**To:** design team
**Subject:** hexacopter launched from a tube

The university's flight laboratory wants a folding six-rotor aircraft that can be fired from a tube, unfold in the air and hover on its own cameras. Its researchers will use it to study take-off from moving vehicles and cramped sites. We'll build ten a year. The laboratory's small workshop will repair them.

**Launcher (exists)**
- The bore is 152 mm. The folded aircraft may take up 950 mm of it, lifting gear included.
- A carriage pushes from below on three rods, 120° apart, whose ends can be adapted. Exit speed is 12 m/s and peak acceleration 21 g.

**Flight**
- It must coast nose first until the rotors take over.
- Rotors must be in place and held within 0.3 s of leaving the tube.
- Flying mass is 3.3 kg at most, with full thrust of at least 1.5 times the weight.
- It must hover for four minutes on a charge.
- It lands on level ground at up to 1 m/s and stands unaided.

**Equipment to carry**
- A computer module, 87 by 50 mm
- A 36 mm flight controller
- A camera and a rangefinder, both looking down
- A cased inertial unit, two radios and a USB hub

**Use**
- Flights are in dry weather or in the hall. There it hangs on a safety line, which can pull 390 N when it catches a 1 m fall.
- One person must be able to cut all power by hand, and to change the battery without tools.
- A broken rotor arm should be changed beside the launcher in 15 minutes with hand tools.

**Cost**
Aim for €2,500 an aircraft in parts and outside work, without the equipment listed above. With ten a year there is little to spread any tooling over.

## Design

## What the tube and the launch demand

The bore leaves a radius of 76 mm for everything when folded. Mass may grow in the making, so I size the launch for 3.6 kg: 3.6 × 21 × 9.81 = 740 N, and 99 N for a 480 g battery. At the 3.3 kg limit, 1.5 times the weight is 49 N of thrust.

Three more loads shape the parts: the arms' stop at full opening, a landing at 1 m/s, and the 390 N safety line.

## Six arms folded aft, three fins that are also legs

| Choice | Taken | Alternative | Why the alternative loses |
|---|---|---|---|
| Rotors | six, 178 mm propellers, 10.5 N each: 63 N | four of the same | 42 N, short of 49 N |
| Folding | arms hang aft | arms lie forward beside the nose | the blades reach 329 mm from hinges that lie 260 mm behind the nose tip, so they would stand 69 mm ahead of it, round the safety line, and could catch it as they open |
| Opening | torsion spring in each hinge | a servo for each arm | six 1 N m servos of about 50 g weigh 0.3 kg, six springs 0.07 kg |
| Landing | fins swing out 40° | fixed fins and separate legs | three struts more, on as many hinges |

The battery goes in the nose and the fins trail, so that the aircraft coasts nose first. I estimate the folded centre of mass at about 285 mm behind the tip and the aerodynamic centre at 380 mm. A launch must confirm both. They have still to be worked out with arms and fins open, as it coasts like that too before the rotors take over.

The body is six plates on columns. Six columns run down to the fourth plate. Only three go on to the bottom, because the fin hinges stand under the others. The carriage pushes on those three: 740 / 3 = 247 N on a sleeve of 49 mm² is 5 MPa.

Folded, the widest points are nylon skids on the motor mounts, 150.3 mm across. They keep screw heads off the bore.

## Opening in time, and stopping again

Each arm hinge sits 55 mm from the axis, with the rotor 240 mm further out. The spring is 2 mm wire at about 0.33 N m a radian. It gives 1.04 N m shut and 0.52 N m open, so over 90° it puts in 0.78 × 1.57 = 1.2 J. An arm's inertia is about 0.005 kg m² (some 80 g at the rotor, plus the tube). Opening takes √(2 × 1.57 × 0.005 / 0.78) = 0.14 s.

That energy has to go somewhere. A block of hard nitrile rubber, 8 × 25 × 8 mm, takes it, at an estimated 17 N m. That is 71 N at the rotor, and I size the arm for 75 N, seven times full thrust.

A sprung pawl with two hooks then drops over a step in the socket and stops the rebound, estimated at 900 N a hook. Rotor thrust presses the arm against the rubber stop, so the latch doesn't carry flight loads.

The arm tube is 16 mm with a 0.7 mm wall. At the clamp's mouth, 200 mm from the rotor, 75 N gives 15 N m / 123 mm³ = 122 MPa. The rebound is harder: 24 N m at the latch is 100 N at the rotor, and 163 MPa. The peg's hole, halfway into the clamp, sees about half of that, tripled by the notch: 245 MPa. Aluminium 7075-T6 yields near 500 MPa.

The arm plate is the one aluminium plate. Each hinge's inner screws sit in a web only 10 mm wide, between the centre window and the notch for the socket. The opening shock pulls about 290 N on each (18 N m over 31 mm, shared by two).

## Landing on the fins

The feet stand about 306 mm from the axis. With 65 N on a foot, the hinge sees 65 × 0.25 = 16 N m, and the same rubber block, 17 mm from the pivot, takes 960 N. The fin is held edge-on, so its 32 mm chord resists the bending.

## Thrust and current

| Each rotor | Needed | Available |
|---|---|---|
| Hover | 0.07 N m | 0.09 N m lasting |
| Full throttle | 0.125 N m | 0.125 N m peak, held there by a 26 A limit |

All six at full throttle, with the converters, draw 160 A. The fuse, main plug and current sensor are rated 200 A. Hover takes 55 A from a 5 Ah pack: 5.5 minutes to empty, or 0.8 × 5 / 55 × 60 = 4.4 on four fifths of the charge. A 6 Ah pack would give about 5.0 but weigh 0.1 kg more, and the aircraft is over its limit as it is.

## Materials and processes for ten a year

| Pieces | Material | Process | What it asks of the shape |
|---|---|---|---|
| Five plates | phenolic laminate | routed | 2 mm radii in notch corners |
| Arm plate | aluminium 7075-T6 | routed | same |
| Column cores, sleeves | 7075-T6, phenolic tube | turned, sawn | core 0.1 mm short, so the sleeve is always clamped |
| Hinge bases, arm sockets, motor mounts, caps | 7075-T6 | milled | open pockets, corner radii |
| Arm tubes | 7075-T6 | sawn, drilled | plain ends |
| Pawls; pins | 42CrMo4 | milled and hardened; turned | cutter relief at the hook |
| Mandrels, pawl spacers | acetal | turned | plain rollers |
| Hinge springs; latch springs | spring steel; stainless steel 304 | coiled | straight legs; plain coils |
| Power board | FR4 | etched, drilled | through holes for the leads |
| Nose, fin hinges, feet, holders | PA12 | nylon powder printing | 0.3 mm play round inserted parts |
| Buffers, battery foam | nitrile rubber, foam | laser-cut | flat shapes |

Cost decides three things here. Nothing needs a mould. Five plates are phenolic instead of carbon. The fins are bought: 360 mm rotor blades for model helicopters already have the section and length I need.

Also bought are the motors, propellers, speed controllers, battery, the hinges' bronze bushes, screws and clips.

## Leads across a moving hinge

Three 18 AWG phase leads for each motor rise through the arm plate's window, arch over the hinge with 12 mm of length to spare, and enter the tube through the socket's tail. Rubber edging lines the windows that battery and motor leads pass. The heavy leads run down the middle of the speed controllers' rack to the power board.

## Building and servicing it

The stack goes up from the bottom plate: camera and rangefinder, fin hinges, flight controller, power unit, arm plate with its six arms, computer, top plate. An arm socket is pinned with its spring almost slack. The fixed leg is then wound with a tube, and the pawl, its spacer and pin go in behind it.

For a new battery, the main plug is pulled by hand and three thumb screws free the nose with the pack in it. For a new arm tube, four screws release the motor and its plugs draw out of the tube's end. The clamps at both ends then let the tube go.

## Check against the brief

The model that follows still lacks the weight cut asked for below, which holds up its release; so do the arm sockets' opening test and the missing prices.

| Target | Verdict |
|---|---|
| 152 mm bore | met as drawn: 150.3 mm, which leaves 0.85 mm a side; the tolerances of hinge, shut stop and skid must still be added up against that |
| 950 mm folded | met: 790 mm, about 870 mm with the lifting link upright |
| 21 g launch | to be tested; columns at 5 MPa; the estimated 3.55 kg makes 731 N, within the 740 N I sized for |
| Coasts nose first | to be tested |
| Rotors held in 0.3 s | to be tested; 0.14 s calculated |
| 3.3 kg | missed: estimate 3.55 kg |
| Thrust 1.5 × weight | to be tested; 63 / 34.8 = 1.81 |
| Four minutes' hover | to be tested; 4.4 minutes on four fifths of the charge |
| Lands at 1 m/s, stands unaided | to be tested; three feet, 306 mm from the axis |
| Listed equipment carried | met: every unit has its place |
| 390 N safety line | to be tested; each rope holds 850 N, the nose's inserts are unproven |
| Power cut by hand | met outside the launch tube: one plug, pulled once the pilot's motor cut has stopped the rotors round it; missed inside it, where no hand reaches the plug. The operating instructions must have the launcher made safe, then the aircraft raised by its lifting link until the plug, 204 mm behind the nose tip, clears the mouth; the skids, 484 mm behind the tip, still hold the arms shut. The laboratory has yet to be asked whether that will do; if not, the plug needs a pull cord up to the mouth |
| Battery without tools | met: three thumb screws, and each pack is made up with its own fuse and plug |
| Arm in 15 minutes | to be tested |
| €2,500 | not costed; printing, phenolic plates and bought fins serve it, but prices for the parts list and the milling must be in before release |

Weak spots:
- The estimated mass is 0.25 kg over the limit, which eats into thrust margin. That has to come out of the plates and arm hinges, with their strength worked out again.
- The arm socket's tail is highly stressed at each opening, at an estimated 360 MPa in its root radius. If it breaks, thrust swings the arm up and the aircraft can fall, so repeated openings on a rig, after the weight cut, must show how many launches a socket may serve.
- The battery has no cut-off of its own, since that would drop the aircraft. The flight controller is set to land it at 14 V.

design.py (build123d, millimetres) builds the pieces and their assembly, and ends with product, the parts list, where each made piece names the folder of its shop programs. Its other words: bodies: what moves as one, the first standing still; joins: how the copies of a body hold; joints: a tree, each at 0 in the pose drawn; lifted: off the floor for this move; stops: copies that meet at the end of a range; followers: pushed along until they touch; springs: their two ends; cables: drawn only; order: each copy with the way it comes from, and how far; show: about six seconds of the product at work; posed: set so for the photo, and falls to its stop; yearly: how many are made in a year; spec: the ratings, loads, sizes and flows of such a product; drives: what moves each axis; tools: tool points with their payload; balances: it walks, flies, swims or balances. Part 1 of 3:

FILE: design.py
"""Tube-launched hexacopter: a stack of six plates on columns, six sprung and latched rotor arms, three sprung fins.

The launcher, with its tube and carriage, is ground equipment and no part of the aircraft.
"""

from math import acos, atan, atan2, cos, degrees, hypot, pi, radians, sin, tan

from build123d import *


# ---------------------------------------------------------------- sizes

# Stock holes
CLEAR = {2: 2.4, 2.5: 2.9, 3: 3.4, 4: 4.1}  # the M4 holes are close, because they locate the columns
PITCH = {2: 0.4, 2.5: 0.45, 3: 0.5, 4: 0.7, 5: 0.8}
NUT_AF = {3: 5.5, 4: 7, 5: 8}
INSERT_D, INSERT_L = 4, 6
LEAD_IN = 0.4  # on bores, forks and pockets
PRINT_PLAY = 0.3  # a side, wherever a printed pocket takes another piece

ARM_SWING, ARM_DROOP, FIN_SWING = 90, 14, 40
ARM_AZIMUTHS = [60 * k for k in range(6)]
COLUMN_AZIMUTHS = [30 + a for a in ARM_AZIMUTHS]
FIN_AZIMUTHS, LONG_AZIMUTHS = COLUMN_AZIMUTHS[0::2], COLUMN_AZIMUTHS[1::2]

# Frame
LENGTH, NOSE_L, NOSE_R = 790, 141, 69
PLATE_R, PLATE_T = 70, 4
BAYS = [24, 74, 58, 50, 24]  # between the plates, from the nose down
COLUMN_R, SLEEVE_D, SLEEVE_WALL = 62, 12, 1.5
CORE_AF, CORE_THREAD, CORE_STUD, CORE_TAP, CORE_DRILL = 7, 4, 10, 8, 11
CORE_SHORT = 0.1  # shorter than its sleeve, so that the sleeve is always clamped
RELIEF_D, RELIEF_W = 3, 2
NOSE_WALL, NOSE_SCREW_R, NOSE_BOSS_D, NOSE_PEG_D, NOSE_PEG_L = 1.8, 63, 9, 3.6, 3
NOSE_SCREW_AZIMUTHS, NOSE_PEG_AZIMUTHS = (60, 180, 300), (0, 120)
THUMB_SCREW_L, THUMB_HEAD_D, THUMB_HEAD_T, THUMB_COLLAR_D, THUMB_H = 10, 12, 2.5, 6, 7.5  # DIN 464 M3
BRIDLE_R, BRIDLE_AZIMUTHS, BRIDLE_D, BRIDLE_HOLE_D = 24, (15, 135, 255), 1.2, 2  # stainless wire rope, 850 N
BRIDLE_BOSS_D, STOP_D, STOP_L, STOP_SEAT = 12, 5, 3, 3.5
CENTRE_WINDOW = {2: 20, 3: 44, 4: 26, 5: 30}  # by plate
WINDOW_R, WINDOW_D = 40, 18
SCALLOP_R, ARM_NOTCH_R, NOTCH_W, FIN_NOTCH_W, CUTTER_R = 16, 10, 28.4, 27.6, 2
EDGING_T, EDGING_LAP = 1, 2  # rubber strip round the windows that leads run through

# Hinges: x is outward and z is up from the pivot; arms and fins share bushes, mandrel and spring
HINGE_R, HINGE_DROP = 55, 9  # from the body's axis; under the arm plate
SOCKET_W, FORK_W, BASE_W, BASE_GAP = 26, 20, 36, 28.2
PIN_BORE, PIN_PLAY, PIN_HEAD_D, PIN_HEAD_T, PIN_END = 5, 0.04, 8, 1.5, 1.35
CLIP_GROOVE_D, CLIP_GROOVE_W, CLIP_T, CLIP_PLAY = 4, 0.75, 0.7, 0.1  # DIN 6799 4
BUSH_D, BUSH_L, BUSH_PRESS, BUSH_FLANGE_D, BUSH_FLANGE_T = 7, 6, 0.04, 11, 1  # flanged bronze bush 5 x 7 x 6
MANDREL_D, MANDREL_BORE, ROLLER_L, LOOSE_BORE = 14, 7.2, 19.6, 5.1
WIRE_D, COIL_R, COIL_PITCH, COILS = 2, 9, 2.1, 8  # 0.33 N m a radian
FIXED_LEG, MOVING_LEG, PRELOAD = 20.5, 12.5, 90  # 0.52 N m open and 1.04 N m shut
BASE_FRONT, BASE_WALL, BASE_BACK, BASE_BACK_W, BASE_CORNER = 9, -23, -29, 28.4, -22
BASE_CHEEK_LOW, BASE_WALL_LOW, BASE_LOBE_R, BASE_WINDOW_D = -6, -10, 5.5, 7
BASE_EAR_W, BASE_EAR_T, BASE_EAR_START = 48, 4.4, -4
EAR_SCREWS, WALL_SCREWS = [(5, 20.5), (5, -20.5)], [(-26, 6), (-26, -6)]
BASE_SCREWS = EAR_SCREWS + WALL_SCREWS
BASE_TAP, BASE_DRILL = 7, 9.5
SHELF_END, SHELF_T, SHELF_RELIEF_D, SHELF_RELIEF_IN = -14, 2.2, 6, 2.1  # the buffer's seat
SHELF_RELIEF_AT = (BASE_WALL + SHELF_RELIEF_IN, BASE_GAP / 2 - SHELF_RELIEF_IN)
BUFFER, BUFFER_X = (8, 25, 8), -17.2

# Arm socket
TUBE_Z, SOCKET_TOP, SOCKET_TAIL, SOCKET_BACK, TAIL_Z = 8, 18, -20.5, -10, 14
TAIL_FILLET = 3  # the tail's root takes the shock of opening; the radius ends short of the buffer
DECK_Z = HINGE_DROP + PLATE_T  # the arm plate's top
SHELF_Z = TAIL_Z - BUFFER[2]  # the tail lands on the buffer
WIRE_NOTCH_W, WIRE_NOTCH_END = 8, 0
FORK_END, FORK_R, LEG_SEAT_X = 16, 3, 8
WIRE_HOLE_D, WIRE_HOLE_Z, GROMMET_BORE, GROMMET_L = 10, 10.5, 8, 5  # passes a bullet plug beside two leads
CLAMP_START, CLAMP_END, CLAMP_W, CLAMP_GAP = 18, 40, 30, 0.6
CLAMP_SCREW_Y, CLAMP_SCREW_PITCH, EAR_T, BELLY_W, BELLY = 11.5, 13, 5.5, 16, 10
COUNTERBORE_D, COUNTERBORE_DEPTH, CAP_END_PLAY = 5, 2.7, 0.2
CLAMP_MID = (CLAMP_START + CLAMP_END) / 2
CLAMP_SCREWS = [(CLAMP_MID + i * CLAMP_SCREW_PITCH / 2, j * CLAMP_SCREW_Y) for i in (-1, 1) for j in (-1, 1)]
CAP_TOP = SOCKET_TOP - TUBE_Z  # above the tube's axis

# Latch: two hooks in one piece, which ride on the socket's cheeks and drop over a step in each
CAM_R, CAM_FILLET = 14, 1.1
PAWL_X, PAWL_Z, PAWL_W, PAWL_T, PAWL_HUB_R = -12.5, -20, 27.8, 4, 4.5
PAWL_TIP, PAWL_BACK, PAWL_TOP, PAWL_TAB = (1.2, 20.15), -7, 23.4, -13  # from the pawl's pivot
WEB_LOW, WEB_TOP, WEB_T, WEB_R = 9, 17, 2.5, 3
PAWL_REST, PAWL_RELIEF_R, SPACER_D = 195, 1.1, 8
LATCH_SPRING_D, LATCH_WIRE, LATCH_COILS, LATCH_FREE = 3.5, 0.35, 7, 11
LATCH_Z, LATCH_SEAT_D, LATCH_POCKET, LATCH_DIMPLE, DIMPLE_Y = -6, 4, 3, 0.8, 14.6

# Arm
ARM_L, TUBE_D, TUBE_WALL = 240, 16, 0.7
BAND_L, BAND_T, BAND_SEAM = 14, 0.4, 0.5
MOUNT_START, MOUNT_END, MOUNT_NECK_W, MOUNT_R, MOUNT_T, MOTOR_SEAT = -42, -24, 22, 17.5, 3, 6  # from the rotor's axis
MOUNT_MID = (MOUNT_START + MOUNT_END) / 2
MOUNT_SCREWS = [(MOUNT_MID, j * CLAMP_SCREW_Y) for j in (-1, 1)]
MOUNT_VENT_R, MOUNT_VENT_D, MOUNT_CENTRE_D = 13.5, 4, 6
TUBE_L = ARM_L + MOUNT_END - CLAMP_START
PEG_D, PEG_HOLE_D = 2, 2.1
PEG_HOLES = [(CLAMP_MID - CLAMP_START, 1), (ARM_L + MOUNT_MID - CLAMP_START, -1)]  # along the tube, and above or below
SKID_X, SKID_W, SKID_H, SKID_CREST, SKID_RAMP, SKID_PEG_D = -16.5, 10, 3, 5, 7, 3  # from its peg
PHASE_D, PHASE_PITCH, PHASE_ARCH = 2.3, 2.4, 10  # 18 AWG silicone
BULLET_D, BULLET_L, BULLET_R, BULLET_X = 5, 24, 2.8, -68  # 3.5 mm bullet plugs in heat-shrink
MOTOR_HOLES = [(r * cos(radians(a)), r * sin(radians(a))) for r, a in ((8, 45), (9.5, 135), (8, 225), (9.5, 315))]  # 16 x 19 motor base
MOTOR_D, MOTOR_H, MOTOR_BASE_T, SHAFT_D, SHAFT_L = 29, 21, 4.5, 5, 15
MOTOR_BEARINGS, STATOR_Z, STATOR_H, STATOR_D, BEARING_TUBE_D = (2, 12), 7, 9, 23.6, 10.6
PROP_D, PROP_PITCH, PROP_HUB_D, PROP_HUB_T, PROP_RISE = 178, 102, 13, 7, 5
PROP_CHORDS = [(5, 8), (13, 9.5), (22, 16), (33, 20), (47, 19), (62, 15), (78, 9.5), (PROP_D / 2, 5)]  # radius, chord

# Fin, as it hangs when folded
FIN_BLOCK_HALF, FIN_BLOCK_TOP, FIN_BLOCK_END, FIN_BLOCK_CHAMFER = 18, 21, -43, 5
FIN_BASE_FRONT, FIN_BASE_BACK, FIN_BASE_SHOULDER, FIN_BASE_BACK_TOP, FIN_BOSS_D = 10, -38, -29, 3, 7
FIN_BASE_W, FIN_GAP = 40, 28.7  # with room for the printer's scatter
FIN_RIDGE_TOP = -8
SPRING_ROOM_R, SPRING_LEDGE = 11, 8.5
FIN_BOLTS = [(x, y) for x in (8, -16) for y in (18, -18)]
FIN_NOTCH_X = {5: -26, 6: -21}  # by plate
BLADE_L, FIN_CHORD, FIN_T = 360, 32, 4.5  # a model helicopter's rotor blade, from bolt to tip
FIN_CREST_X, FIN_NOSE_L, FIN_NOSE_T, FIN_TAIL_T = 2, 1.1, 2.6, 0.8  # its aerofoil
ROOT_T, ROOT_W, ROOT_END_W, ROOT_BLEND = 5, 28, 20, 30  # the root lies in the socket
FIN_ROOT, FIN_SCREW_X, BLADE_HOLE_D, HEAD_WAY_D = -18, 4.5, 3.1, 6
BLADE_NUT_Y, FOOT_NUT_Y, FOOT_HEAD_Y = 5, 3.6, -4
FOOT_L, FOOT_T, FOOT_SIDE, FOOT_TOE, FOOT_SOLE, FOOT_POCKET, FOOT_SCREW = 44, 12, 26, -3, -13, 23, 16

# Battery and boards
BATTERY, BATTERY_R, PAD_D, PAD_T, PAD_SQUEEZE = (47, 38, 138), 5, 40, 8, 2.2
BATTERY_PLAY, COLLAR_SEAT, COLLAR_SQUEEZE = 2.5, 4, 1.5  # a side: the pack may be 2 over its size and swell by a twentieth
CRADLE_WALL, CRADLE_FLOOR, CRADLE_H, CRADLE_EAR_D = 1.8, 3, 40, 7
RIB_T, RIB_GUIDE = 2, 20
LEAD_D, LEAD_BEND = 6.5, 20  # 8 AWG silicone
LEAD_WINDOW, LEAD_WINDOW_AZ, LEAD_WINDOW_R = (36, 20), 238, 50
LEAD_EXIT, LEAD_EXIT_Z, LEAD_EXIT_XS = (18, 8, 8), 114, (-7, -15)  # on the battery's side
FUSE, FUSE_X, FUSE_Z = (18, 16, 54), -16, 23  # in-line holder for a MIDI fuse, ISO 8820-5
SADDLE_GAP, SADDLE_L, SADDLE_Z, SADDLE_WALL = 16, 30, 40, 1.5  # the gap keeps the fuse over the lead window
PLUG_AT, PLUG, PLUG_PITCH, PLUG_GRIP, PLUG_DROP = (4, -39), (20, 22, 11), 11, 0.04, 20  # polarised 6.5 mm bullet plug
HOLDER_WALL, HOLDER_START, HOLDER_STEM, HOLDER_SCREWS = 2.2, 2, 9, [(6, 0), (16, 0)]
SENSOR, SENSOR_BORE = (15, 15, 8), 7
COMPUTER, COMPUTER_HOLES, STANDOFF_L = (87, 50), (78, 41), 14  # Jetson TX2
BOARD_T, MODULE_GAP, MODULE_T, SINK_BASE, SINK_H = 1.6, 8, 7, 3, 16
BOARD_R, BOARD_SCREW_R, BOARD_SPACER, BOARD_HOLE_D = 39, 30, 5, 3.2
BOARD_WAY, BOARD_WAY_Y = (18, 9), 7.5  # passes a USB 3 plug
BATTERY_PADS, ESC_PAD_R, ESC_PAD_Y = [(6, -5), (-6, -5)], 18, 4.5
BATTERY_HOLE_D, ESC_HOLE_D, SIGNAL_HOLE_D = 5, 2, 0.8  # for 8, 18 and 26 AWG leads
BOARD_SOCKETS = {"computer": (150, 25), "sensor": (232, 30), "power": (68, 33.5), "signal": (112, 33.5)}  # azimuth, radius
RACK_BORE, RACK_SEAT, RACK_RIB, RACK_LOW, RACK_FOOT = 26, 15, 3, 12, 3
ESC, MOTOR_AMPS = (5, 14, 28), 26  # each speed controller's current limit
SIGNAL_SLOT, SIGNAL_SLOT_R = (11, 40), 44
CONTROLLER_W, CONTROLLER_HOLES, CONTROLLER_H = 36, 30.5, 8  # 30.5 flight controller pattern
RECEIVER, TELEMETRY, HUB, RADIO_R = (27, 46, 14), (26, 53, 11), (22, 45, 12), 19
RECEIVER_AZ, TELEMETRY_AZ, HUB_AZ = 270, 150, 30
LAMP_D, LAMP_Y, LAMP_DROP = 5, 9, 6
CAMERA, LENS_D, LENS_L, CAMERA_AZ = (35, 44, 20), 30, 32, 210
CAGE_INSERT_D, CAGE_PINCH = 3, 0.3
CAGE_WALL, CAGE_EAR_T, CAGE_SCREWS = 2, 4.6, [(x, y) for x in (10, -10) for y in (27.5, -27.5)]
RANGER, RANGER_R, RANGER_SCREW_Y = (29, 29, 22), 36, 11.5
IMU, IMU_R, IMU_FLANGE_T, IMU_HOLES = (36, 33, 9), 49, 4, [(15, 13.5), (-15, -13.5)]  # VN-100 Rugged
IMU_PLUG, IMU_PLUG_X = (8, 6, 4), -2
WIFI_AT, WIFI_L, WHIP_AT, WHIP_L = (290, 62), 52, (100, 46), 40
COAX_AT, COAX_HOLE_D = (47.5, -21.5), 6
MARKER_D, MARKER_POST = 14, 16
LINK_L, LINK_W, LINK_WIRE, LINK_LEAN, LINK_RISE = 34, 16, 3, 50, 44

# Heights over the floor
FIN_L = LENGTH - NOSE_L - 5 * PLATE_T - sum(BAYS) + BAYS[-1] / 2  # pivot to the end of the foot
FIN_Z = FIN_L * cos(radians(FIN_SWING)) - FOOT_SOLE * sin(radians(FIN_SWING))
TIP_Z = FIN_Z + LENGTH - FIN_L
TOP = {n: TIP_Z - NOSE_L - sum(BAYS[: n - 1]) - PLATE_T * (n - 1) for n in range(1, 7)}  # of each plate
UNDER = {n: z - PLATE_T for n, z in TOP.items()}
ARM_Z = UNDER[3] - HINGE_DROP
BATTERY_Z = TOP[2] + CRADLE_FLOOR + PAD_T - PAD_SQUEEZE
RIB_Z = BATTERY_Z + BATTERY[2] + PAD_T - PAD_SQUEEZE - TOP[1]  # in the nose
BAND_Z = RIB_Z - RIB_GUIDE
CARRIER_Z = UNDER[2] - STANDOFF_L
MODULE_Z = CARRIER_Z - BOARD_T
SINK_Z = MODULE_Z - MODULE_GAP - MODULE_T
BOARD_Z = TOP[4] + BOARD_SPACER
RACK_Z = BOARD_Z + BOARD_T
CONTROLLER_Z = TOP[5] + BOARD_SPACER
FOOT_Z = FOOT_L - FIN_L  # the foot's top
BLADE_TIP = FOOT_Z - FOOT_POCKET
FIN_SCREW_Z = BLADE_TIP + BLADE_L
FIN_BUFFER_Z = FIN_BLOCK_TOP - BUFFER[0] / 2

# The spring's fixed leg lies on the pawl's spacer; the pawl is lifted by the cam until the arm is open
PAWL_REACH, PAWL_HOOK = hypot(PAWL_X, PAWL_Z), hypot(*PAWL_TIP)
LEG_ANGLE = degrees(atan2(PAWL_Z, PAWL_X) - acos((COIL_R + WIRE_D / 2 + SPACER_D / 2) / PAWL_REACH)) % 360
COIL_ANGLE = 360 * COILS + LEG_ANGLE - (ARM_SWING - ARM_DROOP)
COIL_H = COIL_PITCH * COIL_ANGLE / 360
FIN_LEG_ANGLE = LEG_ANGLE - (ARM_SWING - ARM_DROOP) + FIN_SWING
PAWL_LIFT = degrees(atan2(-PAWL_Z, -PAWL_X) + acos((PAWL_REACH**2 + PAWL_HOOK**2 - CAM_R**2) / (2 * PAWL_REACH * PAWL_HOOK)) - atan2(PAWL_TIP[1], PAWL_TIP[0]))
PAWL_FULL_LIFT = degrees(atan2(PAWL_BACK, PAWL_TOP - 2) + pi / 2 - acos((PAWL_X - BASE_WALL) / hypot(PAWL_BACK, PAWL_TOP - 2)))
LATCH_FLOOR = BASE_WALL - LATCH_POCKET
LATCH_FITTED = PAWL_X + (PAWL_BACK + LATCH_DIMPLE) / cos(radians(PAWL_LIFT)) - (LATCH_Z - PAWL_Z + LATCH_SPRING_D / 2) * tan(radians(PAWL_LIFT)) - LATCH_FLOOR

UP = (Align.CENTER, Align.CENTER, Align.MIN)
DOWN = (Align.CENTER, Align.CENTER, Align.MAX)
OUT_DOWN = (Align.MIN, Align.CENTER, Align.MAX)
OUTWARD = (Align.MIN, Align.CENTER)
CUT = Mode.SUBTRACT


def polar(radius, angle):
    return radius * cos(radians(angle)), radius * sin(radians(angle))


def grid(dx, dy):
    return [(i * dx / 2, j * dy / 2) for i in (-1, 1) for j in (-1, 1)]


def around(azimuths, radius=0, z=0):
    """Places round the body's axis, each with its x pointing outward."""
    return [Rot(0, 0, a) * Pos(radius, 0, z) for a in azimuths]


def spread(azimuths, radius, points):
    """The same points at each azimuth, in plan."""
    return [tuple((place * Pos(*p)).position)[:2] for place in around(azimuths, radius) for p in points]


# ---------------------------------------------------------------- frame plates

ALL_COLUMNS = [polar(COLUMN_R, a) for a in COLUMN_AZIMUTHS]
LONG_COLUMNS = [polar(COLUMN_R, a) for a in LONG_AZIMUTHS]
NOSE_SCREWS = [polar(NOSE_SCREW_R, a) for a in NOSE_SCREW_AZIMUTHS]
NOSE_PEGS = [polar(NOSE_SCREW_R, a) for a in NOSE_PEG_AZIMUTHS]
MOUNT_VENTS = [polar(MOUNT_VENT_R, a) for a in (0, 90, 270)]
BOARD_SCREWS = [polar(BOARD_SCREW_R, a) for a in LONG_AZIMUTHS]
RANGER_SCREWS = spread([CAMERA_AZ], RANGER_R, [(0, RANGER_SCREW_Y), (0, -RANGER_SCREW_Y)])
PLUG_SCREWS = [(PLUG_AT[0] + x, PLUG_AT[1] + y) for x, y in HOLDER_SCREWS]
CAGE_INSERTS = spread([CAMERA_AZ], 0, CAGE_SCREWS)
IMU_SCREWS = spread([0], IMU_R, IMU_HOLES)
LEAD_WINDOW_AT = around([LEAD_WINDOW_AZ], LEAD_WINDOW_R)[0]
ANTENNA_HOLE = 6.5  # SMA bulkhead
PLATE_HOLES = {  # by plate: diameter, places
    1: {CLEAR[4]: ALL_COLUMNS + NOSE_PEGS, CLEAR[3]: NOSE_SCREWS},
    2: {CLEAR[4]: ALL_COLUMNS, CLEAR[3]: grid(*COMPUTER_HOLES) + PLUG_SCREWS, CAGE_INSERT_D: IMU_SCREWS, COAX_HOLE_D: [COAX_AT]},
    3: {CLEAR[4]: ALL_COLUMNS, CLEAR[3]: spread(ARM_AZIMUTHS, HINGE_R, BASE_SCREWS)},
    4: {CLEAR[4]: ALL_COLUMNS, CLEAR[3]: BOARD_SCREWS},
    5: {CLEAR[4]: LONG_COLUMNS, CLEAR[3]: spread(FIN_AZIMUTHS, HINGE_R, FIN_BOLTS) + grid(CONTROLLER_HOLES, CONTROLLER_HOLES)},
    6: {CLEAR[4]: LONG_COLUMNS, CLEAR[3]: spread(FIN_AZIMUTHS, HINGE_R, FIN_BOLTS), CLEAR[2]: RANGER_SCREWS, CAGE_INSERT_D: CAGE_INSERTS},
}
PLATE_HOLES[2][ANTENNA_HOLE] = [polar(WIFI_AT[1], WIFI_AT[0])]
PLATE_HOLES[6][ANTENNA_HOLE] = [polar(WHIP_AT[1], WHIP_AT[0])]


def round_battery(gap):
    """The battery's section, grown by a gap all round."""
    with BuildSketch() as section:
        RectangleRounded(BATTERY[0] + 2 * gap, BATTERY[1] + 2 * gap, BATTERY_R + gap)
    return section.sketch


def rim_corners(sketch):
    return [v for v in sketch.vertices() if abs(hypot(v.X, v.Y) - PLATE_R) < 0.01]


def plate_outline(n):
    """Plate n, counted from the nose, with its notches and windows but no drilled holes."""
    cradle_way = round_battery(COLLAR_SEAT + CRADLE_WALL + 0.5)
    with BuildSketch() as outline:
        Circle(PLATE_R)
        if n == 3:  # the sockets swing through these notches, and the buffers stand in them
            with Locations(around(ARM_AZIMUTHS, HINGE_R + BASE_WALL)):
                RectangleRounded(PLATE_R, NOTCH_W, CUTTER_R, align=OUTWARD, mode=CUT)
        if n == 4:  # the folded arms lie in these scallops
            with Locations(around(ARM_AZIMUTHS, PLATE_R)):
                Circle(SCALLOP_R, mode=CUT)
        if n >= 5:  # the bottom plate's arm notches are the arms' shut stop
            with Locations(around(ARM_AZIMUTHS, HINGE_R + TUBE_Z - TUBE_D / 2 - (n == 5))):
                SlotOverall(PLATE_R, 2 * ARM_NOTCH_R, align=OUTWARD, mode=CUT)
            with Locations(around(FIN_AZIMUTHS, HINGE_R + FIN_NOTCH_X[n])):
                RectangleRounded(PLATE_R, FIN_NOTCH_W, CUTTER_R, align=OUTWARD, mode=CUT)
        if n >= 3:
            fillet(rim_corners(outline), 8 if n == 4 else 1)
        if n in CENTRE_WINDOW:
            Circle(CENTRE_WINDOW[n] / 2, mode=CUT)
        if n <= 2:  # the battery's plug goes through these
            with Locations(LEAD_WINDOW_AT):
                SlotOverall(*LEAD_WINDOW, rotation=90, mode=CUT)
        if n == 1:  # the battery passes through
            add(cradle_way, mode=CUT)
            with Locations(around((0, 90, 180, 295), WINDOW_R + 6)):
                SlotOverall(2 * WINDOW_D, WINDOW_D - 4, rotation=90, mode=CUT)
        if n == 2:
            with Locations((0, WINDOW_R)):
                SlotOverall(4 * WINDOW_D, WINDOW_D + 4, mode=CUT)
        if n == 4:
            with Locations(around(LONG_AZIMUTHS, SIGNAL_SLOT_R)):
                SlotOverall(SIGNAL_SLOT[1], SIGNAL_SLOT[0], rotation=90, mode=CUT)
        if n == 5:
            with Locations(around(LONG_AZIMUTHS, WINDOW_R)):
                Circle(WINDOW_D / 2, mode=CUT)
        if n == 6:  # over the sockets of camera and rangefinder
            Circle(WINDOW_D / 2 + 2, mode=CUT)
            with Locations(around([CAMERA_AZ], RANGER_R)):
                Circle(WINDOW_D / 2 - 2, mode=CUT)
    return outline.sketch


def plate(n):
    with BuildPart() as part:
        extrude(plate_outline(n), PLATE_T)
        for diameter, places in PLATE_HOLES[n].items():
            with Locations(*places):
                Hole(diameter / 2)
    return part.part


def make_top_plate():
    return plate(1)


def make_battery_plate():
    return plate(2)


def make_arm_plate():
    return plate(3)


def make_power_plate():
    return plate(4)


def make_fin_plate():
    return plate(5)


def make_bottom_plate():
    return plate(6)


# ---------------------------------------------------------------- columns


def drilled_tap(d, tapped, drilled):
    """A blind tapped hole down from z = 0, with its drill's point."""
    r = (d - PITCH[d]) / 2
    with BuildPart() as hole:
        with BuildSketch(Plane.XZ):
            Polygon((0, 0), (0, -drilled - r / tan(radians(59))), (r, -drilled), (r, -tapped), (d / 2, -tapped), (d / 2, 0), align=None)
        revolve(axis=Axis.Z)
    return hole.part


def core(bay):
    """A hexagon standoff; its stud goes through a plate into the core below"""
    length, r, tap = bay - CORE_SHORT, CORE_THREAD / 2, drilled_tap(CORE_THREAD, CORE_TAP, CORE_DRILL)
    with BuildPart() as part:
        with BuildSketch():
            RegularPolygon(CORE_AF / 2, 6, major_radius=False)
        extrude(amount=length)
        with BuildSketch(Plane.XZ):
            Polygon((0, 0), (0, -CORE_STUD), (r - 0.5, -CORE_STUD), (r, 0.5 - CORE_STUD), (r, -RELIEF_W), (RELIEF_D / 2, -RELIEF_W), (RELIEF_D / 2, 0), align=None)
        revolve(axis=Axis.Z)
        with Locations((0, 0, length)):
            add(tap, mode=CUT)
    return part.part


def tube(diameter, bore, length):
    with BuildPart() as part:
        Cylinder(diameter / 2, length, align=UP)
        Hole(bore / 2)
    return part.part


def sleeve(length):
    return tube(SLEEVE_D, SLEEVE_D - 2 * SLEEVE_WALL, length)


def make_short_core():
    return core(BAYS[0])


def make_computer_core():
    return core(BAYS[1])


def make_power_core():
    return core(BAYS[2])


def make_radio_core():
    return core(BAYS[3])


def make_short_sleeve():
    return sleeve(BAYS[0])


def make_computer_sleeve():
    return sleeve(BAYS[1])


def make_power_sleeve():
    return sleeve(BAYS[2])


def make_radio_sleeve():
    return sleeve(BAYS[3])


# ---------------------------------------------------------------- nose and battery holder


def half_ellipsoid(radius, height):
    with BuildPart() as part:
        with BuildSketch(Plane.XZ):
            Ellipse(radius, height)
            Rectangle(radius + 1, height + 1, align=(Align.MIN, Align.MIN), mode=Mode.INTERSECT)
        revolve(axis=Axis.Z)
    return part.part


def make_nose():
    skin = half_ellipsoid(NOSE_R, NOSE_L)
    room = half_ellipsoid(NOSE_R - NOSE_WALL, NOSE_L - NOSE_WALL)
    inside = half_ellipsoid(NOSE_R - NOSE_WALL / 2, NOSE_L - NOSE_WALL / 2)
    band, seat, way = (round_battery(gap) for gap in (COLLAR_SEAT + CRADLE_WALL, COLLAR_SEAT, BATTERY_PLAY))
    with BuildPart() as fittings:
        with BuildSketch(Plane.XY.offset(BAND_Z)):  # four ribs carry a band with the upper collar
            Rectangle(2 * NOSE_R, RIB_T)
            Rectangle(RIB_T, 2 * NOSE_R)
        extrude(amount=NOSE_L - BAND_Z)
        extrude(Pos(0, 0, BAND_Z) * band, PAD_T + CRADLE_WALL)
        extrude(Pos(0, 0, BAND_Z) * seat, PAD_T, mode=CUT)
        extrude(Pos(0, 0, BAND_Z) * way, RIB_GUIDE, mode=CUT)
        with Locations((0, 0, RIB_Z)):  # seat of the upper pad
            Cylinder(PAD_D / 2, RIB_T, align=UP)
        with Locations(around(BRIDLE_AZIMUTHS, BRIDLE_R, RIB_Z)):  # bosses for the tether's bridle
            Cylinder(BRIDLE_BOSS_D / 2, NOSE_L - RIB_Z, align=UP)
        with BuildSketch():  # bosses for the inserts and pegs
            with Locations(around(NOSE_SCREW_AZIMUTHS + NOSE_PEG_AZIMUTHS, NOSE_SCREW_R - NOSE_BOSS_D / 2)):
                SlotOverall(3 * NOSE_BOSS_D, NOSE_BOSS_D, align=OUTWARD)
        extrude(amount=2 * INSERT_L)
        add(inside, mode=Mode.INTERSECT)
    with BuildPart() as part:
        add(skin)
        add(room, mode=CUT)
        add(fittings.part)
        with Locations(*NOSE_PEGS):
            Cylinder(NOSE_PEG_D / 2, NOSE_PEG_L, align=DOWN)
        chamfer(part.edges().group_by(Axis.Z)[0], LEAD_IN)
        with Locations(*NOSE_SCREWS):
            Cylinder(INSERT_D / 2, INSERT_L + 2, align=UP, mode=CUT)
        with Locations(around(BRIDLE_AZIMUTHS, BRIDLE_R, RIB_Z)):
            Cylinder(BRIDLE_HOLE_D / 2, NOSE_L - RIB_Z, align=UP, mode=CUT)
            Cylinder(STOP_D / 2 + PRINT_PLAY, STOP_SEAT, align=UP, mode=CUT)
    return part.part


def make_battery_cradle():
    """Takes the battery's weight at launch into the second plate; the lower collar sits in its mouth"""
    cup, mouth, way, seat = (round_battery(gap) for gap in (BATTERY_PLAY + CRADLE_WALL, COLLAR_SEAT + CRADLE_WALL, BATTERY_PLAY, COLLAR_SEAT))
    with BuildPart() as part:
        with BuildSketch():
            with GridLocations(0, COMPUTER_HOLES[1], 1, 2):
                SlotCenterToCenter(COMPUTER_HOLES[0], CRADLE_EAR_D)
            with Locations(*grid(*COMPUTER_HOLES)):
                Circle(CLEAR[3] / 2, mode=CUT)
        extrude(amount=CRADLE_FLOOR)
        extrude(cup, CRADLE_H)
        extrude(Pos(0, 0, CRADLE_H) * mouth, -PAD_T - CRADLE_WALL)
        extrude(Pos(0, 0, CRADLE_FLOOR) * way, CRADLE_H, mode=CUT)
        extrude(Pos(0, 0, CRADLE_H) * seat, -PAD_T, mode=CUT)
        chamfer(part.faces().sort_by(Axis.Z)[-1].inner_wires()[0].edges(), LEAD_IN)
    return part.part


def make_battery_collar():
    """Foam, squeezed round the battery at its foot and at its head"""
    outside, inside = round_battery(COLLAR_SEAT), round_battery(-COLLAR_SQUEEZE)
    with BuildPart() as part:
        extrude(outside, PAD_T)
        extrude(inside, PAD_T, mode=CUT)
    return part.part


def make_battery_pad():
    """Foam, squeezed above and below the battery"""
    with BuildPart() as part:
        Cylinder(PAD_D / 2, PAD_T, align=UP)
    return part.part


def make_fuse_saddle():
    """An open chimney that keeps the fuse's heat off the pack; its back is at y = 0"""
    with BuildPart() as part:
        with BuildSketch():
            with Locations((0, -SADDLE_GAP / 2)):
                RectangleRounded(FUSE[0], SADDLE_GAP, SADDLE_WALL + 0.5)
                RectangleRounded(FUSE[0] - 2 * SADDLE_WALL, SADDLE_GAP - 2 * SADDLE_WALL, 0.5, mode=CUT)
        extrude(amount=SADDLE_L)
    return part.part


def make_plug_holder():
    """Holds the main socket clear of the plate, so that finger and thumb grip the plug above and below; its top is at z = 0"""
    with BuildPart() as part:
        with BuildSketch(Plane.YZ.offset(HOLDER_START)):
            Rectangle(HOLDER_STEM, PLUG_DROP, align=(Align.CENTER, Align.MAX))
            with Locations((0, -PLUG_DROP - PLUG[2] / 2 - PRINT_PLAY)):
                RectangleRounded(PLUG[1] + 2 * (PRINT_PLAY + HOLDER_WALL), PLUG[2] + 2 * (PRINT_PLAY + HOLDER_WALL), HOLDER_WALL)
                Rectangle(PLUG[1] + 2 * PRINT_PLAY, PLUG[2] + 2 * PRINT_PLAY, mode=CUT)
        extrude(amount=PLUG[0] - HOLDER_START)
        chamfer(part.faces().sort_by(Axis.X)[-1].inner_wires()[0].edges(), LEAD_IN)
        with Locations(*HOLDER_SCREWS):
            Cylinder(INSERT_D / 2, INSERT_L + 2, align=DOWN, mode=CUT)
    return part.part


# ---------------------------------------------------------------- arm hinge


def mouths(part, diameter, width):
    """The edges where a bore along y leaves the two outer faces."""
    return [e for e in part.edges().filter_by(GeomType.CIRCLE) if abs(2 * e.radius - diameter) < 0.01 and abs(2 * abs(e.arc_center.Y) - width) < 0.01]


def fork_mouth(front, gap):
    """The lead-in between a base's cheeks, in plan."""
    with BuildSketch() as mouth:
        with Locations((front, 0)):
            Trapezoid(gap + 2 * LEAD_IN, LEAD_IN, 45, rotation=90, align=(Align.CENTER, Align.MIN))
    return mouth.sketch


def make_hinge_base():
    """A fork under the arm plate, with the pivot, the pawl's pivot, the buffer's shelf and the latch spring's pocket."""
    tap = drilled_tap(3, BASE_TAP, BASE_DRILL)
    with BuildPart() as part:
        with BuildSketch(Plane.XZ) as side:
            Polygon((BASE_BACK, HINGE_DROP), (BASE_BACK, BASE_WALL_LOW), (PAWL_X - BASE_LOBE_R, BASE_WALL_LOW), (PAWL_X - BASE_LOBE_R, PAWL_Z), (PAWL_X + BASE_LOBE_R, PAWL_Z),
                    (PAWL_X + BASE_LOBE_R, BASE_CHEEK_LOW), (BASE_FRONT, BASE_CHEEK_LOW), (BASE_FRONT, HINGE_DROP), align=None)
            fillet([v for v in side.vertices() if v.X > BASE_BACK + 1 and PAWL_Z + 1 < v.Y < 0], 5.5)
            with Locations((PAWL_X, PAWL_Z)):
                Circle(BASE_LOBE_R)
            with Locations((0, 0), (PAWL_X, PAWL_Z)):
                Circle(PIN_BORE / 2, mode=CUT)
            with Locations((PAWL_X, 0)):
                Circle(BASE_WINDOW_D / 2, mode=CUT)
        extrude(amount=BASE_W / 2, both=True)
        with BuildSketch(Plane.XY.offset(HINGE_DROP)):  # the corners are cut back for the neighbours
            Polygon((BASE_BACK, -BASE_BACK_W / 2), (BASE_CORNER, -BASE_W / 2), (BASE_FRONT, -BASE_W / 2), (BASE_FRONT, BASE_W / 2), (BASE_CORNER, BASE_W / 2), (BASE_BACK, BASE_BACK_W / 2), align=None)
        extrude(amount=-BASE_W, mode=Mode.INTERSECT)
        with Locations((BASE_EAR_START, 0, HINGE_DROP)):
            Box(BASE_FRONT - BASE_EAR_START, BASE_EAR_W, BASE_EAR_T, align=OUT_DOWN)
        with Locations((SHELF_END, 0, HINGE_DROP), (BASE_WALL, 0, SHELF_Z - SHELF_T)):
            Box(BASE_W, BASE_GAP, BASE_W, align=OUT_DOWN, mode=CUT)
        with Locations(*[(SHELF_RELIEF_AT[0], side * SHELF_RELIEF_AT[1], SHELF_Z - SHELF_T) for side in (-1, 1)]):  # corners cleared for the hooks
            Cylinder(SHELF_RELIEF_D / 2, BASE_W, align=DOWN, mode=CUT)
        with BuildSketch(Plane.XY.offset(SHELF_Z)):
            with Locations((BASE_WALL, 0)):
                RectangleRounded(BASE_W, BASE_GAP, CUTTER_R, align=OUTWARD)
        extrude(amount=HINGE_DROP, mode=CUT)
        chamfer(mouths(part, PIN_BORE, BASE_W), LEAD_IN)
        extrude(fork_mouth(BASE_FRONT, BASE_GAP), HINGE_DROP, both=True, mode=CUT)
        with Locations(Pos(LATCH_FLOOR, 0, LATCH_Z) * Rot(0, 90, 0)):
            Cylinder(LATCH_SEAT_D / 2, LATCH_POCKET, align=UP, mode=CUT)
        with Locations(*[(x, y, HINGE_DROP) for x, y in WALL_SCREWS]):
            add(tap, mode=CUT)
        with Locations(*EAR_SCREWS):
            Hole(3 / 2)
    return part.part


def make_arm_socket():
    """Two cam cheeks round the spring, a forked tail that lands on the buffer, and the tube's seat."""
    split, low = TUBE_Z - CLAMP_GAP / 2, TUBE_Z - BELLY
    with BuildPart() as part:
        with BuildSketch(Plane.XZ) as side:
            Circle(CAM_R)
            Rectangle(2 * CAM_R, CAM_R, align=(Align.CENTER, Align.MIN), mode=CUT)
            Polygon((SOCKET_BACK, low), (CLAMP_START, low), (CLAMP_START, SOCKET_TOP), (SOCKET_TAIL, SOCKET_TOP), (SOCKET_TAIL, TAIL_Z), (SOCKET_BACK, TAIL_Z), align=None)
            fillet(side.vertices().sort_by_distance((SOCKET_BACK, 0))[0], CAM_FILLET)
            fillet(side.vertices().sort_by_distance((SOCKET_BACK, TAIL_Z))[0], TAIL_FILLET)
            fillet(side.vertices().sort_by_distance((CAM_R, low))[0], 4.1)
            fillet(side.vertices().sort_by_distance((SOCKET_TAIL, TAIL_Z))[0], 1)
            chamfer(side.vertices().sort_by_distance((SOCKET_TAIL, SOCKET_TOP))[0], 2.5)
            Circle(BUSH_D / 2, mode=CUT)
        extrude(amount=SOCKET_W / 2, both=True)
        chamfer(mouths(part, BUSH_D, SOCKET_W), LEAD_IN)
        with Locations((CLAMP_START, 0, split)):
            Box(CLAMP_END - CLAMP_START, CLAMP_W, EAR_T, align=OUT_DOWN)
        with BuildSketch(Plane.XY.offset(low)) as belly:
            with Locations((FORK_END, 0)):
                Rectangle(CLAMP_START - FORK_END, SOCKET_W, align=OUTWARD)
                Rectangle(CLAMP_END - FORK_END, BELLY_W, align=OUTWARD)
            fillet([v for v in belly.vertices() if abs(v.X - CLAMP_START) < 0.01 and abs(v.Y) < FORK_W / 2], FORK_R + 0.1)
        extrude(amount=split - low)
        with BuildSketch(Plane.XY.offset(COIL_R + WIRE_D / 2)):  # the fork; the spring's leg bears on its roof
            with Locations((FORK_END, 0)):
                RectangleRounded(3 * FORK_END, FORK_W, FORK_R, align=(Align.MAX, Align.CENTER))
        extrude(amount=-2 * CAM_R, mode=CUT)
        with BuildSketch(Plane.XY.offset(TAIL_Z)):
            with Locations((LEG_SEAT_X, 0)):
                RectangleRounded(3 * FORK_END, FORK_W, FORK_R, align=(Align.MAX, Align.CENTER))
        extrude(amount=-CAM_R, mode=CUT)
        with BuildSketch():  # the motor leads come in through the tail
            with Locations((WIRE_NOTCH_END, 0)):
                SlotOverall(-2 * SOCKET_TAIL, WIRE_NOTCH_W, align=(Align.MAX, Align.CENTER))
        extrude(amount=SOCKET_TOP, mode=CUT)
        with BuildSketch(Plane.YZ.offset(CLAMP_START)):
            with Locations((0, WIRE_HOLE_Z)):
                Circle(WIRE_HOLE_D / 2)
        extrude(amount=SOCKET_TAIL - CLAMP_START, mode=CUT)
        with BuildSketch(Plane.YZ.offset(CLAMP_START)):
            with Locations((0, TUBE_Z)):
                Circle(TUBE_D / 2)
        extrude(amount=CLAMP_END, mode=CUT)
        with Locations(*CLAMP_SCREWS):
            Hole(2.5 / 2)
    return part.part


def make_buffer():
    """90 Shore A; the open stop of arms and fins. An arm brings 1.23 J and runs 9 degrees into it with 17 N m, a fin 0.5 J with 11 N m.
    A landing at 0.7 m/s gives 50 N a foot over 31 mm of stroke. It is squeezed by two fifths at most"""
    with BuildPart() as part:
        with BuildSketch():
            RectangleRounded(*BUFFER[:2], CUTTER_R)
        extrude(amount=BUFFER[2])
    return part.part


def make_socket_cap():
    """Origin on the tube's axis, under the peg screw."""
    length = CLAMP_END - CLAMP_START - 2 * CAP_END_PLAY
    with BuildPart() as part:
        with Locations((0, 0, CAP_TOP)):
            Box(length, CLAMP_W, CAP_TOP - CLAMP_GAP / 2, align=DOWN)
        fillet(part.edges().filter_by(Axis.Z), 2)
        Cylinder(TUBE_D / 2, 2 * length, rotation=(0, 90, 0), mode=CUT)
        with Locations(*[(x - CLAMP_MID, y, CAP_TOP) for x, y in CLAMP_SCREWS]):
            CounterBoreHole(CLEAR[2.5] / 2, COUNTERBORE_D / 2, COUNTERBORE_DEPTH)
        Hole(PEG_D / 2)
    return part.part


def make_pawl():
    """Lies in its own XY plane as it stands when latched; either tab below its pivot is pulled out to fold the arm.
    The arm rebounds with 0.4 J and 24 N m, which is 900 N a hook"""
    tip_x, tip_y = PAWL_TIP
    rest = Vector(polar(CAM_R, PAWL_REST)) - Vector(PAWL_X, PAWL_Z)  # where it lies on the cam when latched
    lean = tan(radians(PAWL_REST - 180))
    throat, gap = (rest.X - (tip_y - rest.Y) * lean, tip_y), PAWL_W - 2 * PAWL_T
    with BuildPart() as part:
        with BuildSketch() as side:
            Polygon((tip_x, tip_y), (tip_x, tip_y + 0.8), (tip_x - 2, PAWL_TOP), (PAWL_BACK + 2, PAWL_TOP), (PAWL_BACK, PAWL_TOP - 2), (PAWL_BACK, 6), (-PAWL_HUB_R, -2), (-2, -6),
                    (-2, PAWL_TAB), (2, PAWL_TAB), (2, -6), (PAWL_HUB_R, -3), (PAWL_HUB_R, 3), (rest.X + (rest.Y - 5) * lean, 5), throat, align=None)
            fillet([v for v in side.vertices() if PAWL_TAB + 1 < v.Y < 7], 2.1)
            fillet([v for v in side.vertices() if v.Y < PAWL_TAB + 1], 1.5)
            with Locations((throat[0] + 0.2, throat[1] - 0.5)):  # relief for the cutter
                Circle(PAWL_RELIEF_R, mode=CUT)
            Circle(LOOSE_BORE / 2, mode=CUT)
        extrude(amount=PAWL_W / 2, both=True)
        chamfer([e for e in part.edges().filter_by(GeomType.CIRCLE) if abs(2 * e.radius - LOOSE_BORE) < 0.01], LEAD_IN)
        with Locations((PAWL_BACK + WEB_T, 0)):
            Box(PAWL_W, 2 * PAWL_W, gap, align=(Align.MIN, Align.CENTER, Align.CENTER), mode=CUT)
        with BuildSketch(Plane.YZ.offset(PAWL_BACK)):  # a web joins the hooks
            with Locations((WEB_TOP, 0), (WEB_LOW - PAWL_W, 0)):
                RectangleRounded(PAWL_W, gap, WEB_R, align=OUTWARD)
        extrude(amount=WEB_T, mode=CUT)
        with BuildSketch(Plane.YZ.offset(PAWL_BACK)):  # the latch spring slides into this seat from above
            with Locations((DIMPLE_Y - LATCH_SEAT_D / 2, 0)):
                SlotOverall(3 * LATCH_SEAT_D, LATCH_SEAT_D, align=OUTWARD)
        extrude(amount=LATCH_DIMPLE, mode=CUT)
    return part.part


def pin_length(grip):
    return grip + CLIP_PLAY + CLIP_GROOVE_W + PIN_END


def pin(grip):
    """Its head bears on z = 0"""
    r, groove, length = (PIN_BORE - PIN_PLAY) / 2, grip + CLIP_PLAY, pin_length(grip)
    land = groove + CLIP_GROOVE_W
    with BuildPart() as part:
        with BuildSketch(Plane.XZ):
            Polygon((0, -PIN_HEAD_T), (PIN_HEAD_D / 2, -PIN_HEAD_T), (PIN_HEAD_D / 2, 0), (r, 0), (r, groove), (CLIP_GROOVE_D / 2, groove), (CLIP_GROOVE_D / 2, land),
                    (r, land), (r, length - LEAD_IN), (r - LEAD_IN, length), (0, length), align=None)
        revolve(axis=Axis.Z)
    return part.part


def make_hinge_pin():
    return pin(BASE_W)


def make_fin_pin():
    return pin(FIN_BASE_W)


def roller(diameter, bore):
    with BuildPart() as part:
        Cylinder(diameter / 2, ROLLER_L, align=UP)
        chamfer(part.edges().filter_by(GeomType.CIRCLE).sort_by(Axis.Z)[-1], LEAD_IN)
        Hole(bore / 2)
        chamfer([e for e in part.edges().filter_by(GeomType.CIRCLE) if abs(2 * e.radius - bore) < 0.01], LEAD_IN)
    return part.part


def make_mandrel():
    """Keeps the coils round; it rides on the bushes' ends, which hold it and the spring in line for the pin"""
    return roller(MANDREL_D, MANDREL_BORE)


def make_pawl_spacer():
    """Lies between the hooks, and carries the hinge spring's fixed leg"""
    return roller(SPACER_D, LOOSE_BORE)


def make_hinge_spring():
    """As it sits, about z; the fixed leg runs in at x = COIL_R"""
    with BuildPart() as part:
        with BuildLine():
            coil = Helix(COIL_PITCH, COIL_H, COIL_R, center=(0, 0, -COIL_H / 2))
        with BuildSketch(Plane(coil @ 0, z_dir=coil % 0)):
            Circle(WIRE_D / 2)
        sweep(path=coil, is_frenet=True)
        first, last = part.faces().filter_by(GeomType.PLANE).sort_by(Axis.Z)
        extrude(first, FIXED_LEG, dir=(0, -1, 0))
        extrude(last, MOVING_LEG, dir=(*polar(1, COIL_ANGLE + 90), 0))
    return part.part


def make_latch_spring():
    return tube(LATCH_SPRING_D, LATCH_SPRING_D - 2 * LATCH_WIRE, LATCH_FITTED)


# ---------------------------------------------------------------- arm


def make_arm_tube():
    with BuildPart() as part:
        Cylinder(TUBE_D / 2, TUBE_L, rotation=(0, 90, 0), align=UP)
        Cylinder(TUBE_D / 2 - TUBE_WALL, TUBE_L, rotation=(0, 90, 0), align=UP, mode=CUT)
        with Locations(*[(x, 0, side * TUBE_D / 2) for x, side in PEG_HOLES]):  # the peg screws keep the rotor upright
            Cylinder(PEG_HOLE_D / 2, TUBE_D, mode=CUT)
    return part.part

def make_motor_mount():
    """Origin where the axes of tube and rotor cross."""
    with BuildPart() as part:
        with BuildSketch(Plane.XY.offset(MOTOR_SEAT)) as plan:
            Circle(MOUNT_R)
            with Locations((MOUNT_END, 0)):
                Rectangle(-MOUNT_END, MOUNT_NECK_W, align=OUTWARD)
            with Locations((MOUNT_MID, 0)):
                RectangleRounded(MOUNT_END - MOUNT_START, CLAMP_W, 1)
            fillet([v for v in plan.vertices() if abs(abs(v.Y) - MOUNT_NECK_W / 2) < 0.01], 2.6)
            Circle(MOUNT_CENTRE_D / 2, mode=CUT)
            with Locations(*MOUNT_VENTS):
                Circle(MOUNT_VENT_D / 2, mode=CUT)
            with Locations(*MOTOR_HOLES):
                Circle(CLEAR[3] / 2, mode=CUT)
            with Locations((SKID_X, 0)):
                Circle(CLEAR[3] / 2, mode=CUT)
        extrude(amount=MOUNT_T)
        with BuildSketch(Plane.XY.offset(CAP_TOP)):
            with Locations((MOUNT_MID, 0)):
                RectangleRounded(MOUNT_END - MOUNT_START, CLAMP_W, 1)
        extrude(amount=CLAMP_GAP / 2 - CAP_TOP)
        with Locations((MOUNT_END, 0)):  # the seat runs out toward the motor, as the leads' way
            Cylinder(TUBE_D / 2, -MOUNT_START, rotation=(0, 90, 0), align=DOWN, mode=CUT)
            Sphere(TUBE_D / 2, rotation=(0, 90, 0), mode=CUT)
        with Locations(*[(x, y, CAP_TOP) for x, y in MOUNT_SCREWS]):
            CounterBoreHole(CLEAR[2.5] / 2, COUNTERBORE_D / 2, COUNTERBORE_DEPTH)
    return part.part


def make_skid():
    """The folded arm slides on this in the launch tube, clear of every screw head, and its ramp leads it over the tube's rim"""
    back = MOUNT_END - SKID_X + PRINT_PLAY
    with BuildPart() as part:
        with BuildSketch(Plane.XZ) as side:
            Polygon((back, 0), (SKID_RAMP, 0), (SKID_RAMP, 0.8), (0, SKID_H), (-SKID_CREST, SKID_H), (back, SKID_H / 2), align=None)
            fillet(side.vertices().group_by(Axis.Y)[-1], 3)
        extrude(amount=SKID_W / 2, both=True)
        Cylinder(SKID_PEG_D / 2, MOUNT_T - 0.5, align=DOWN)
        chamfer(part.edges().sort_by(Axis.Z)[0], LEAD_IN)
    return part.part


def make_mount_cap():
    """Origin on the tube's axis."""
    length = MOUNT_END - MOUNT_START
    with BuildPart() as part:
        with BuildSketch(Plane.XY.offset(-CLAMP_GAP / 2)):
            RectangleRounded(length, CLAMP_W, 1)
        extrude(amount=-EAR_T)
        with Locations((0, 0, -CLAMP_GAP / 2)):
            Box(length, BELLY_W, BELLY - CLAMP_GAP / 2, align=DOWN)
        Cylinder(TUBE_D / 2, 2 * length, rotation=(0, 90, 0), mode=CUT)
        with Locations(*[(0, y) for _, y in MOUNT_SCREWS]):
            Hole(2.5 / 2)
        Hole(PEG_D / 2)
    return part.part


# ---------------------------------------------------------------- fin


def root_outline(play):
    """The blade's root, as it lies in the socket."""
    with BuildSketch(Plane.XZ.offset(-ROOT_T / 2)) as outline:
        Polygon((-ROOT_END_W / 2 - play, FIN_ROOT), (-ROOT_W / 2 - play, FIN_BLOCK_END), (ROOT_W / 2 + play, FIN_BLOCK_END), (ROOT_END_W / 2 + play, FIN_ROOT), align=None)
    return outline.sketch


def blade_fixing(z, head_y, nut_y):
    """What a holder loses for its screw: the head's way in from -y, the shank's hole and the nut's pocket."""
    with BuildPart() as cutter:
        with Locations(Pos(FIN_SCREW_X, head_y, z) * Rot(90, 0, 0)):
            Cylinder(HEAD_WAY_D / 2, SOCKET_W, align=UP)
            Cylinder(CLEAR[3] / 2, SOCKET_W, align=DOWN)
        with BuildSketch(Plane.XZ.offset(-nut_y)):
            with Locations((FIN_SCREW_X, z)):
                RegularPolygon(NUT_AF[3] / 2 + 0.15, 6, major_radius=False)
        extrude(amount=-SOCKET_W)
    return cutter.part


def make_fin_blade():
    """As it hangs from the fin's pivot, leading edge outward; the hole at its tip is drilled through the foot."""
    root, half, nose_x = root_outline(0), FIN_CHORD / 2, FIN_CHORD / 2 - FIN_NOSE_L
    with BuildSketch(Plane.XY.offset(FIN_BLOCK_END)) as neck:
        Rectangle(ROOT_W, ROOT_T)
    with BuildSketch(Plane.XY.offset(FIN_BLOCK_END - ROOT_BLEND)) as aerofoil:
        with BuildLine():
            ThreePointArc((nose_x, -FIN_NOSE_T / 2), (half, 0), (nose_x, FIN_NOSE_T / 2))
            for side in (-1, 1):
                ThreePointArc((nose_x, side * FIN_NOSE_T / 2), (FIN_CREST_X, side * FIN_T / 2), (-half, side * FIN_TAIL_T / 2))
            Line((-half, FIN_TAIL_T / 2), (-half, -FIN_TAIL_T / 2))
        make_face()
    with BuildPart() as part:
        extrude(root, ROOT_T, dir=(0, -1, 0))
        loft([neck.sketch, aerofoil.sketch])
        extrude(aerofoil.sketch, FIN_BLOCK_END - ROOT_BLEND - BLADE_TIP, dir=(0, 0, -1))
        with Locations(Plane.XZ):
            with Locations((FIN_SCREW_X, FIN_SCREW_Z), (FIN_SCREW_X, FOOT_Z - FOOT_SCREW)):
                Cylinder(BLADE_HOLE_D / 2, 2 * ROOT_T, mode=CUT)
    return part.part


def make_fin_base():
    """Stands between the two lowest plates. The buffer on its sloping wall takes opening and landing; its ridge is the shut stop."""
    half, (cx, cz) = BAYS[-1] / 2, polar(1, FIN_SWING)
    slope = [((-FIN_BLOCK_HALF - BUFFER[2] - z * cz) / cx, z) for z in (FIN_BASE_BACK_TOP, FIN_RIDGE_TOP)]  # the buffer's seat
    nx, nz = polar(1, FIN_LEG_ANGLE)  # the seat of the spring's fixed leg
    seat = COIL_R + WIRE_D / 2
    with BuildPart() as part:
        with BuildSketch(Plane.XZ):
            Polygon((FIN_BASE_FRONT, -half), (FIN_BASE_FRONT, half), (FIN_BASE_SHOULDER, half), (FIN_BASE_BACK, FIN_BASE_BACK_TOP), (FIN_BASE_BACK, -half), align=None)
            Circle(PIN_BORE / 2, mode=CUT)
        extrude(amount=FIN_BASE_W / 2, both=True)
        with Locations(*FIN_BOLTS):
            Cylinder(FIN_BOSS_D / 2, 2 * half)
        with BuildSketch(Plane.XZ):
            Polygon((FIN_BASE_FRONT, -half), (FIN_BASE_FRONT, half), (FIN_BASE_BACK, half), (FIN_BASE_BACK, FIN_BASE_BACK_TOP), *slope, (-FIN_BLOCK_HALF, FIN_RIDGE_TOP),
                    (-FIN_BLOCK_HALF, (seat + FIN_BLOCK_HALF * nx) / nz), ((seat + half * nz) / nx, -half), align=None)
        extrude(amount=FIN_GAP / 2, both=True, mode=CUT)
        chamfer(mouths(part, PIN_BORE, FIN_BASE_W), LEAD_IN)
        extrude(fork_mouth(FIN_BASE_FRONT, FIN_GAP), half, both=True, mode=CUT)
        with Locations(*FIN_BOLTS):
            Hole(CLEAR[3] / 2)
    return part.part


def make_fin_socket():
    """The blade's root is bonded in on both faces, which take the landing at about 2 MPa of shear, and bolted against the +y wall."""
    seat, low = COIL_R + WIRE_D / 2, -MOVING_LEG - 3
    pocket, fixing = root_outline(PRINT_PLAY), blade_fixing(FIN_SCREW_Z, 0, BLADE_NUT_Y)
    with BuildPart() as part:
        with BuildSketch(Plane.XZ) as side:
            with Locations((0, FIN_BLOCK_TOP)):
                Rectangle(2 * FIN_BLOCK_HALF, FIN_BLOCK_TOP - FIN_BLOCK_END, align=(Align.CENTER, Align.MAX))
            chamfer(side.vertices().sort_by_distance((FIN_BLOCK_HALF, FIN_BLOCK_TOP))[0], FIN_BLOCK_CHAMFER)
            Circle(BUSH_D / 2, mode=CUT)
        extrude(amount=SOCKET_W / 2, both=True)
        fillet(part.edges().filter_by(Axis.Z), 1)
        chamfer(mouths(part, BUSH_D, SOCKET_W), LEAD_IN)
        with BuildSketch(Plane.XZ):  # the spring's room: its moving leg bears on the outer wall, and the ledge keeps it wound until the fin is pinned
            Circle(SPRING_ROOM_R)
            Polygon((-FIN_BLOCK_HALF, SPRING_LEDGE), (-FIN_BLOCK_HALF, low), (seat, low), (seat, 0), (0, SPRING_LEDGE), align=None)
        extrude(amount=FORK_W / 2 + PRINT_PLAY, both=True, mode=CUT)
        extrude(pocket, ROOT_T + 2 * PRINT_PLAY, dir=(0, -1, 0), mode=CUT)
        chamfer(part.faces().sort_by(Axis.Z)[0].inner_wires()[0].edges(), LEAD_IN)
        add(fixing, mode=CUT)
    return part.part


def make_foot():
    """Its top is at z = 0; the sole lies flat when the fin is open."""
    half, fixing = FIN_BLOCK_HALF, blade_fixing(-FOOT_SCREW, FOOT_HEAD_Y, FOOT_NUT_Y)
    heel = (half + FOOT_SOLE) * tan(radians(FIN_SWING))
    with BuildPart() as part:
        with BuildSketch(Plane.XZ):
            Polygon((-half, -2), (-half, heel - FOOT_L), (FOOT_SOLE, -FOOT_L), (FOOT_TOE, -FOOT_L), (half, -FOOT_SIDE - 1), (half, -2), (half - 1, 0), (1 - half, 0), align=None)
        extrude(amount=FOOT_T / 2, both=True)
        chamfer([e for f in part.faces().filter_by(Axis.Y) for e in f.edges()], 1)
        with BuildSketch():  # its +y wall lies on the blade
            with Locations((0, -PRINT_PLAY)):
                RectangleRounded(FIN_CHORD + 2 * PRINT_PLAY, FIN_T + 2 * PRINT_PLAY, FIN_NOSE_T / 2)
        extrude(amount=-FOOT_POCKET, mode=CUT)
        chamfer(part.faces().sort_by(Axis.Z)[-1].inner_wires()[0].edges(), LEAD_IN)
        add(fixing, mode=CUT)
    return part.part


# ---------------------------------------------------------------- holders and power board


def make_power_board():
    """Battery to six speed controllers, with 5 V and 12 V converters"""
    with BuildPart() as part:
        Cylinder(BOARD_R, BOARD_T, align=UP)
        with Locations(*BOARD_SCREWS):
            Hole(BOARD_HOLE_D / 2)
        with BuildSketch():
            with Locations((0, BOARD_WAY_Y)):
                SlotOverall(*BOARD_WAY)
        extrude(amount=BOARD_T, mode=CUT)
        with Locations(*BATTERY_PADS):
            Hole(BATTERY_HOLE_D / 2)
        with Locations(around(ARM_AZIMUTHS, ESC_PAD_R)):
            Hole(SIGNAL_HOLE_D / 2)
            with Locations((0, ESC_PAD_Y), (0, -ESC_PAD_Y)):
                Hole(ESC_HOLE_D / 2)
    return part.part


def make_controller_rack():
    """Holds a speed controller toward each arm; the battery leads run down its middle"""
    with BuildPart() as part:
        with BuildSketch(Plane.XY.offset(RACK_LOW)):
            RegularPolygon(RACK_SEAT + RACK_RIB, 6, major_radius=False, rotation=30)
            Circle(RACK_BORE / 2, mode=CUT)
            with Locations(around(ARM_AZIMUTHS, RACK_SEAT)):
                Rectangle(ESC[0], ESC[1] + 2 * PRINT_PLAY, align=OUTWARD, mode=CUT)
        extrude(amount=ESC[2])
        for azimuth in LONG_AZIMUTHS:
            with BuildSketch(Plane.XZ.rotated((0, 0, azimuth))):
                Polygon((BOARD_SCREW_R - 7, 0), (BOARD_SCREW_R - 3.5, 0), (BOARD_SCREW_R - 3.5, RACK_LOW), (RACK_SEAT + 4, 2 * RACK_LOW), (RACK_SEAT, 2 * RACK_LOW), (RACK_SEAT, RACK_LOW), align=None)
            extrude(amount=1.3, both=True)
        with BuildSketch():
            with Locations(around(LONG_AZIMUTHS, BOARD_SCREW_R - 1.5)):
                SlotOverall(11, 8)
            with Locations(*BOARD_SCREWS):
                Circle(CLEAR[3] / 2, mode=CUT)
        extrude(amount=RACK_FOOT)
    return part.part


def make_camera_cage():
    """Stops short of the bottom plate, which is at z = 0, so that its screws clamp the camera against it."""
    room = [size + 2 * PRINT_PLAY for size in CAMERA[:2]]
    with BuildPart() as part:
        with BuildSketch(Plane.XY.offset(-CAGE_PINCH)):
            RectangleRounded(room[0] + 2 * CAGE_WALL, room[1] + 2 * CAGE_WALL, 3)
        extrude(amount=CAGE_PINCH - CAMERA[2] - CAGE_WALL)
        with BuildSketch(Plane.XY.offset(-CAGE_PINCH)):
            with Locations(*CAGE_SCREWS):
                RectangleRounded(7, 7.4, 1.5)
                Circle(CLEAR[2] / 2, mode=CUT)
        extrude(amount=CAGE_PINCH - CAGE_EAR_T)
        Box(*room, CAMERA[2], align=DOWN, mode=CUT)
        Hole(LENS_D / 2 + 1)
        with BuildSketch(Plane.YZ):  # cooling windows
            with Locations((0, -CAMERA[2] / 2 - 1)):
                RectangleRounded(CAMERA[1] - 14, CAMERA[2] - 10, 3)
        extrude(amount=CAMERA[0], both=True, mode=CUT)
    return part.part
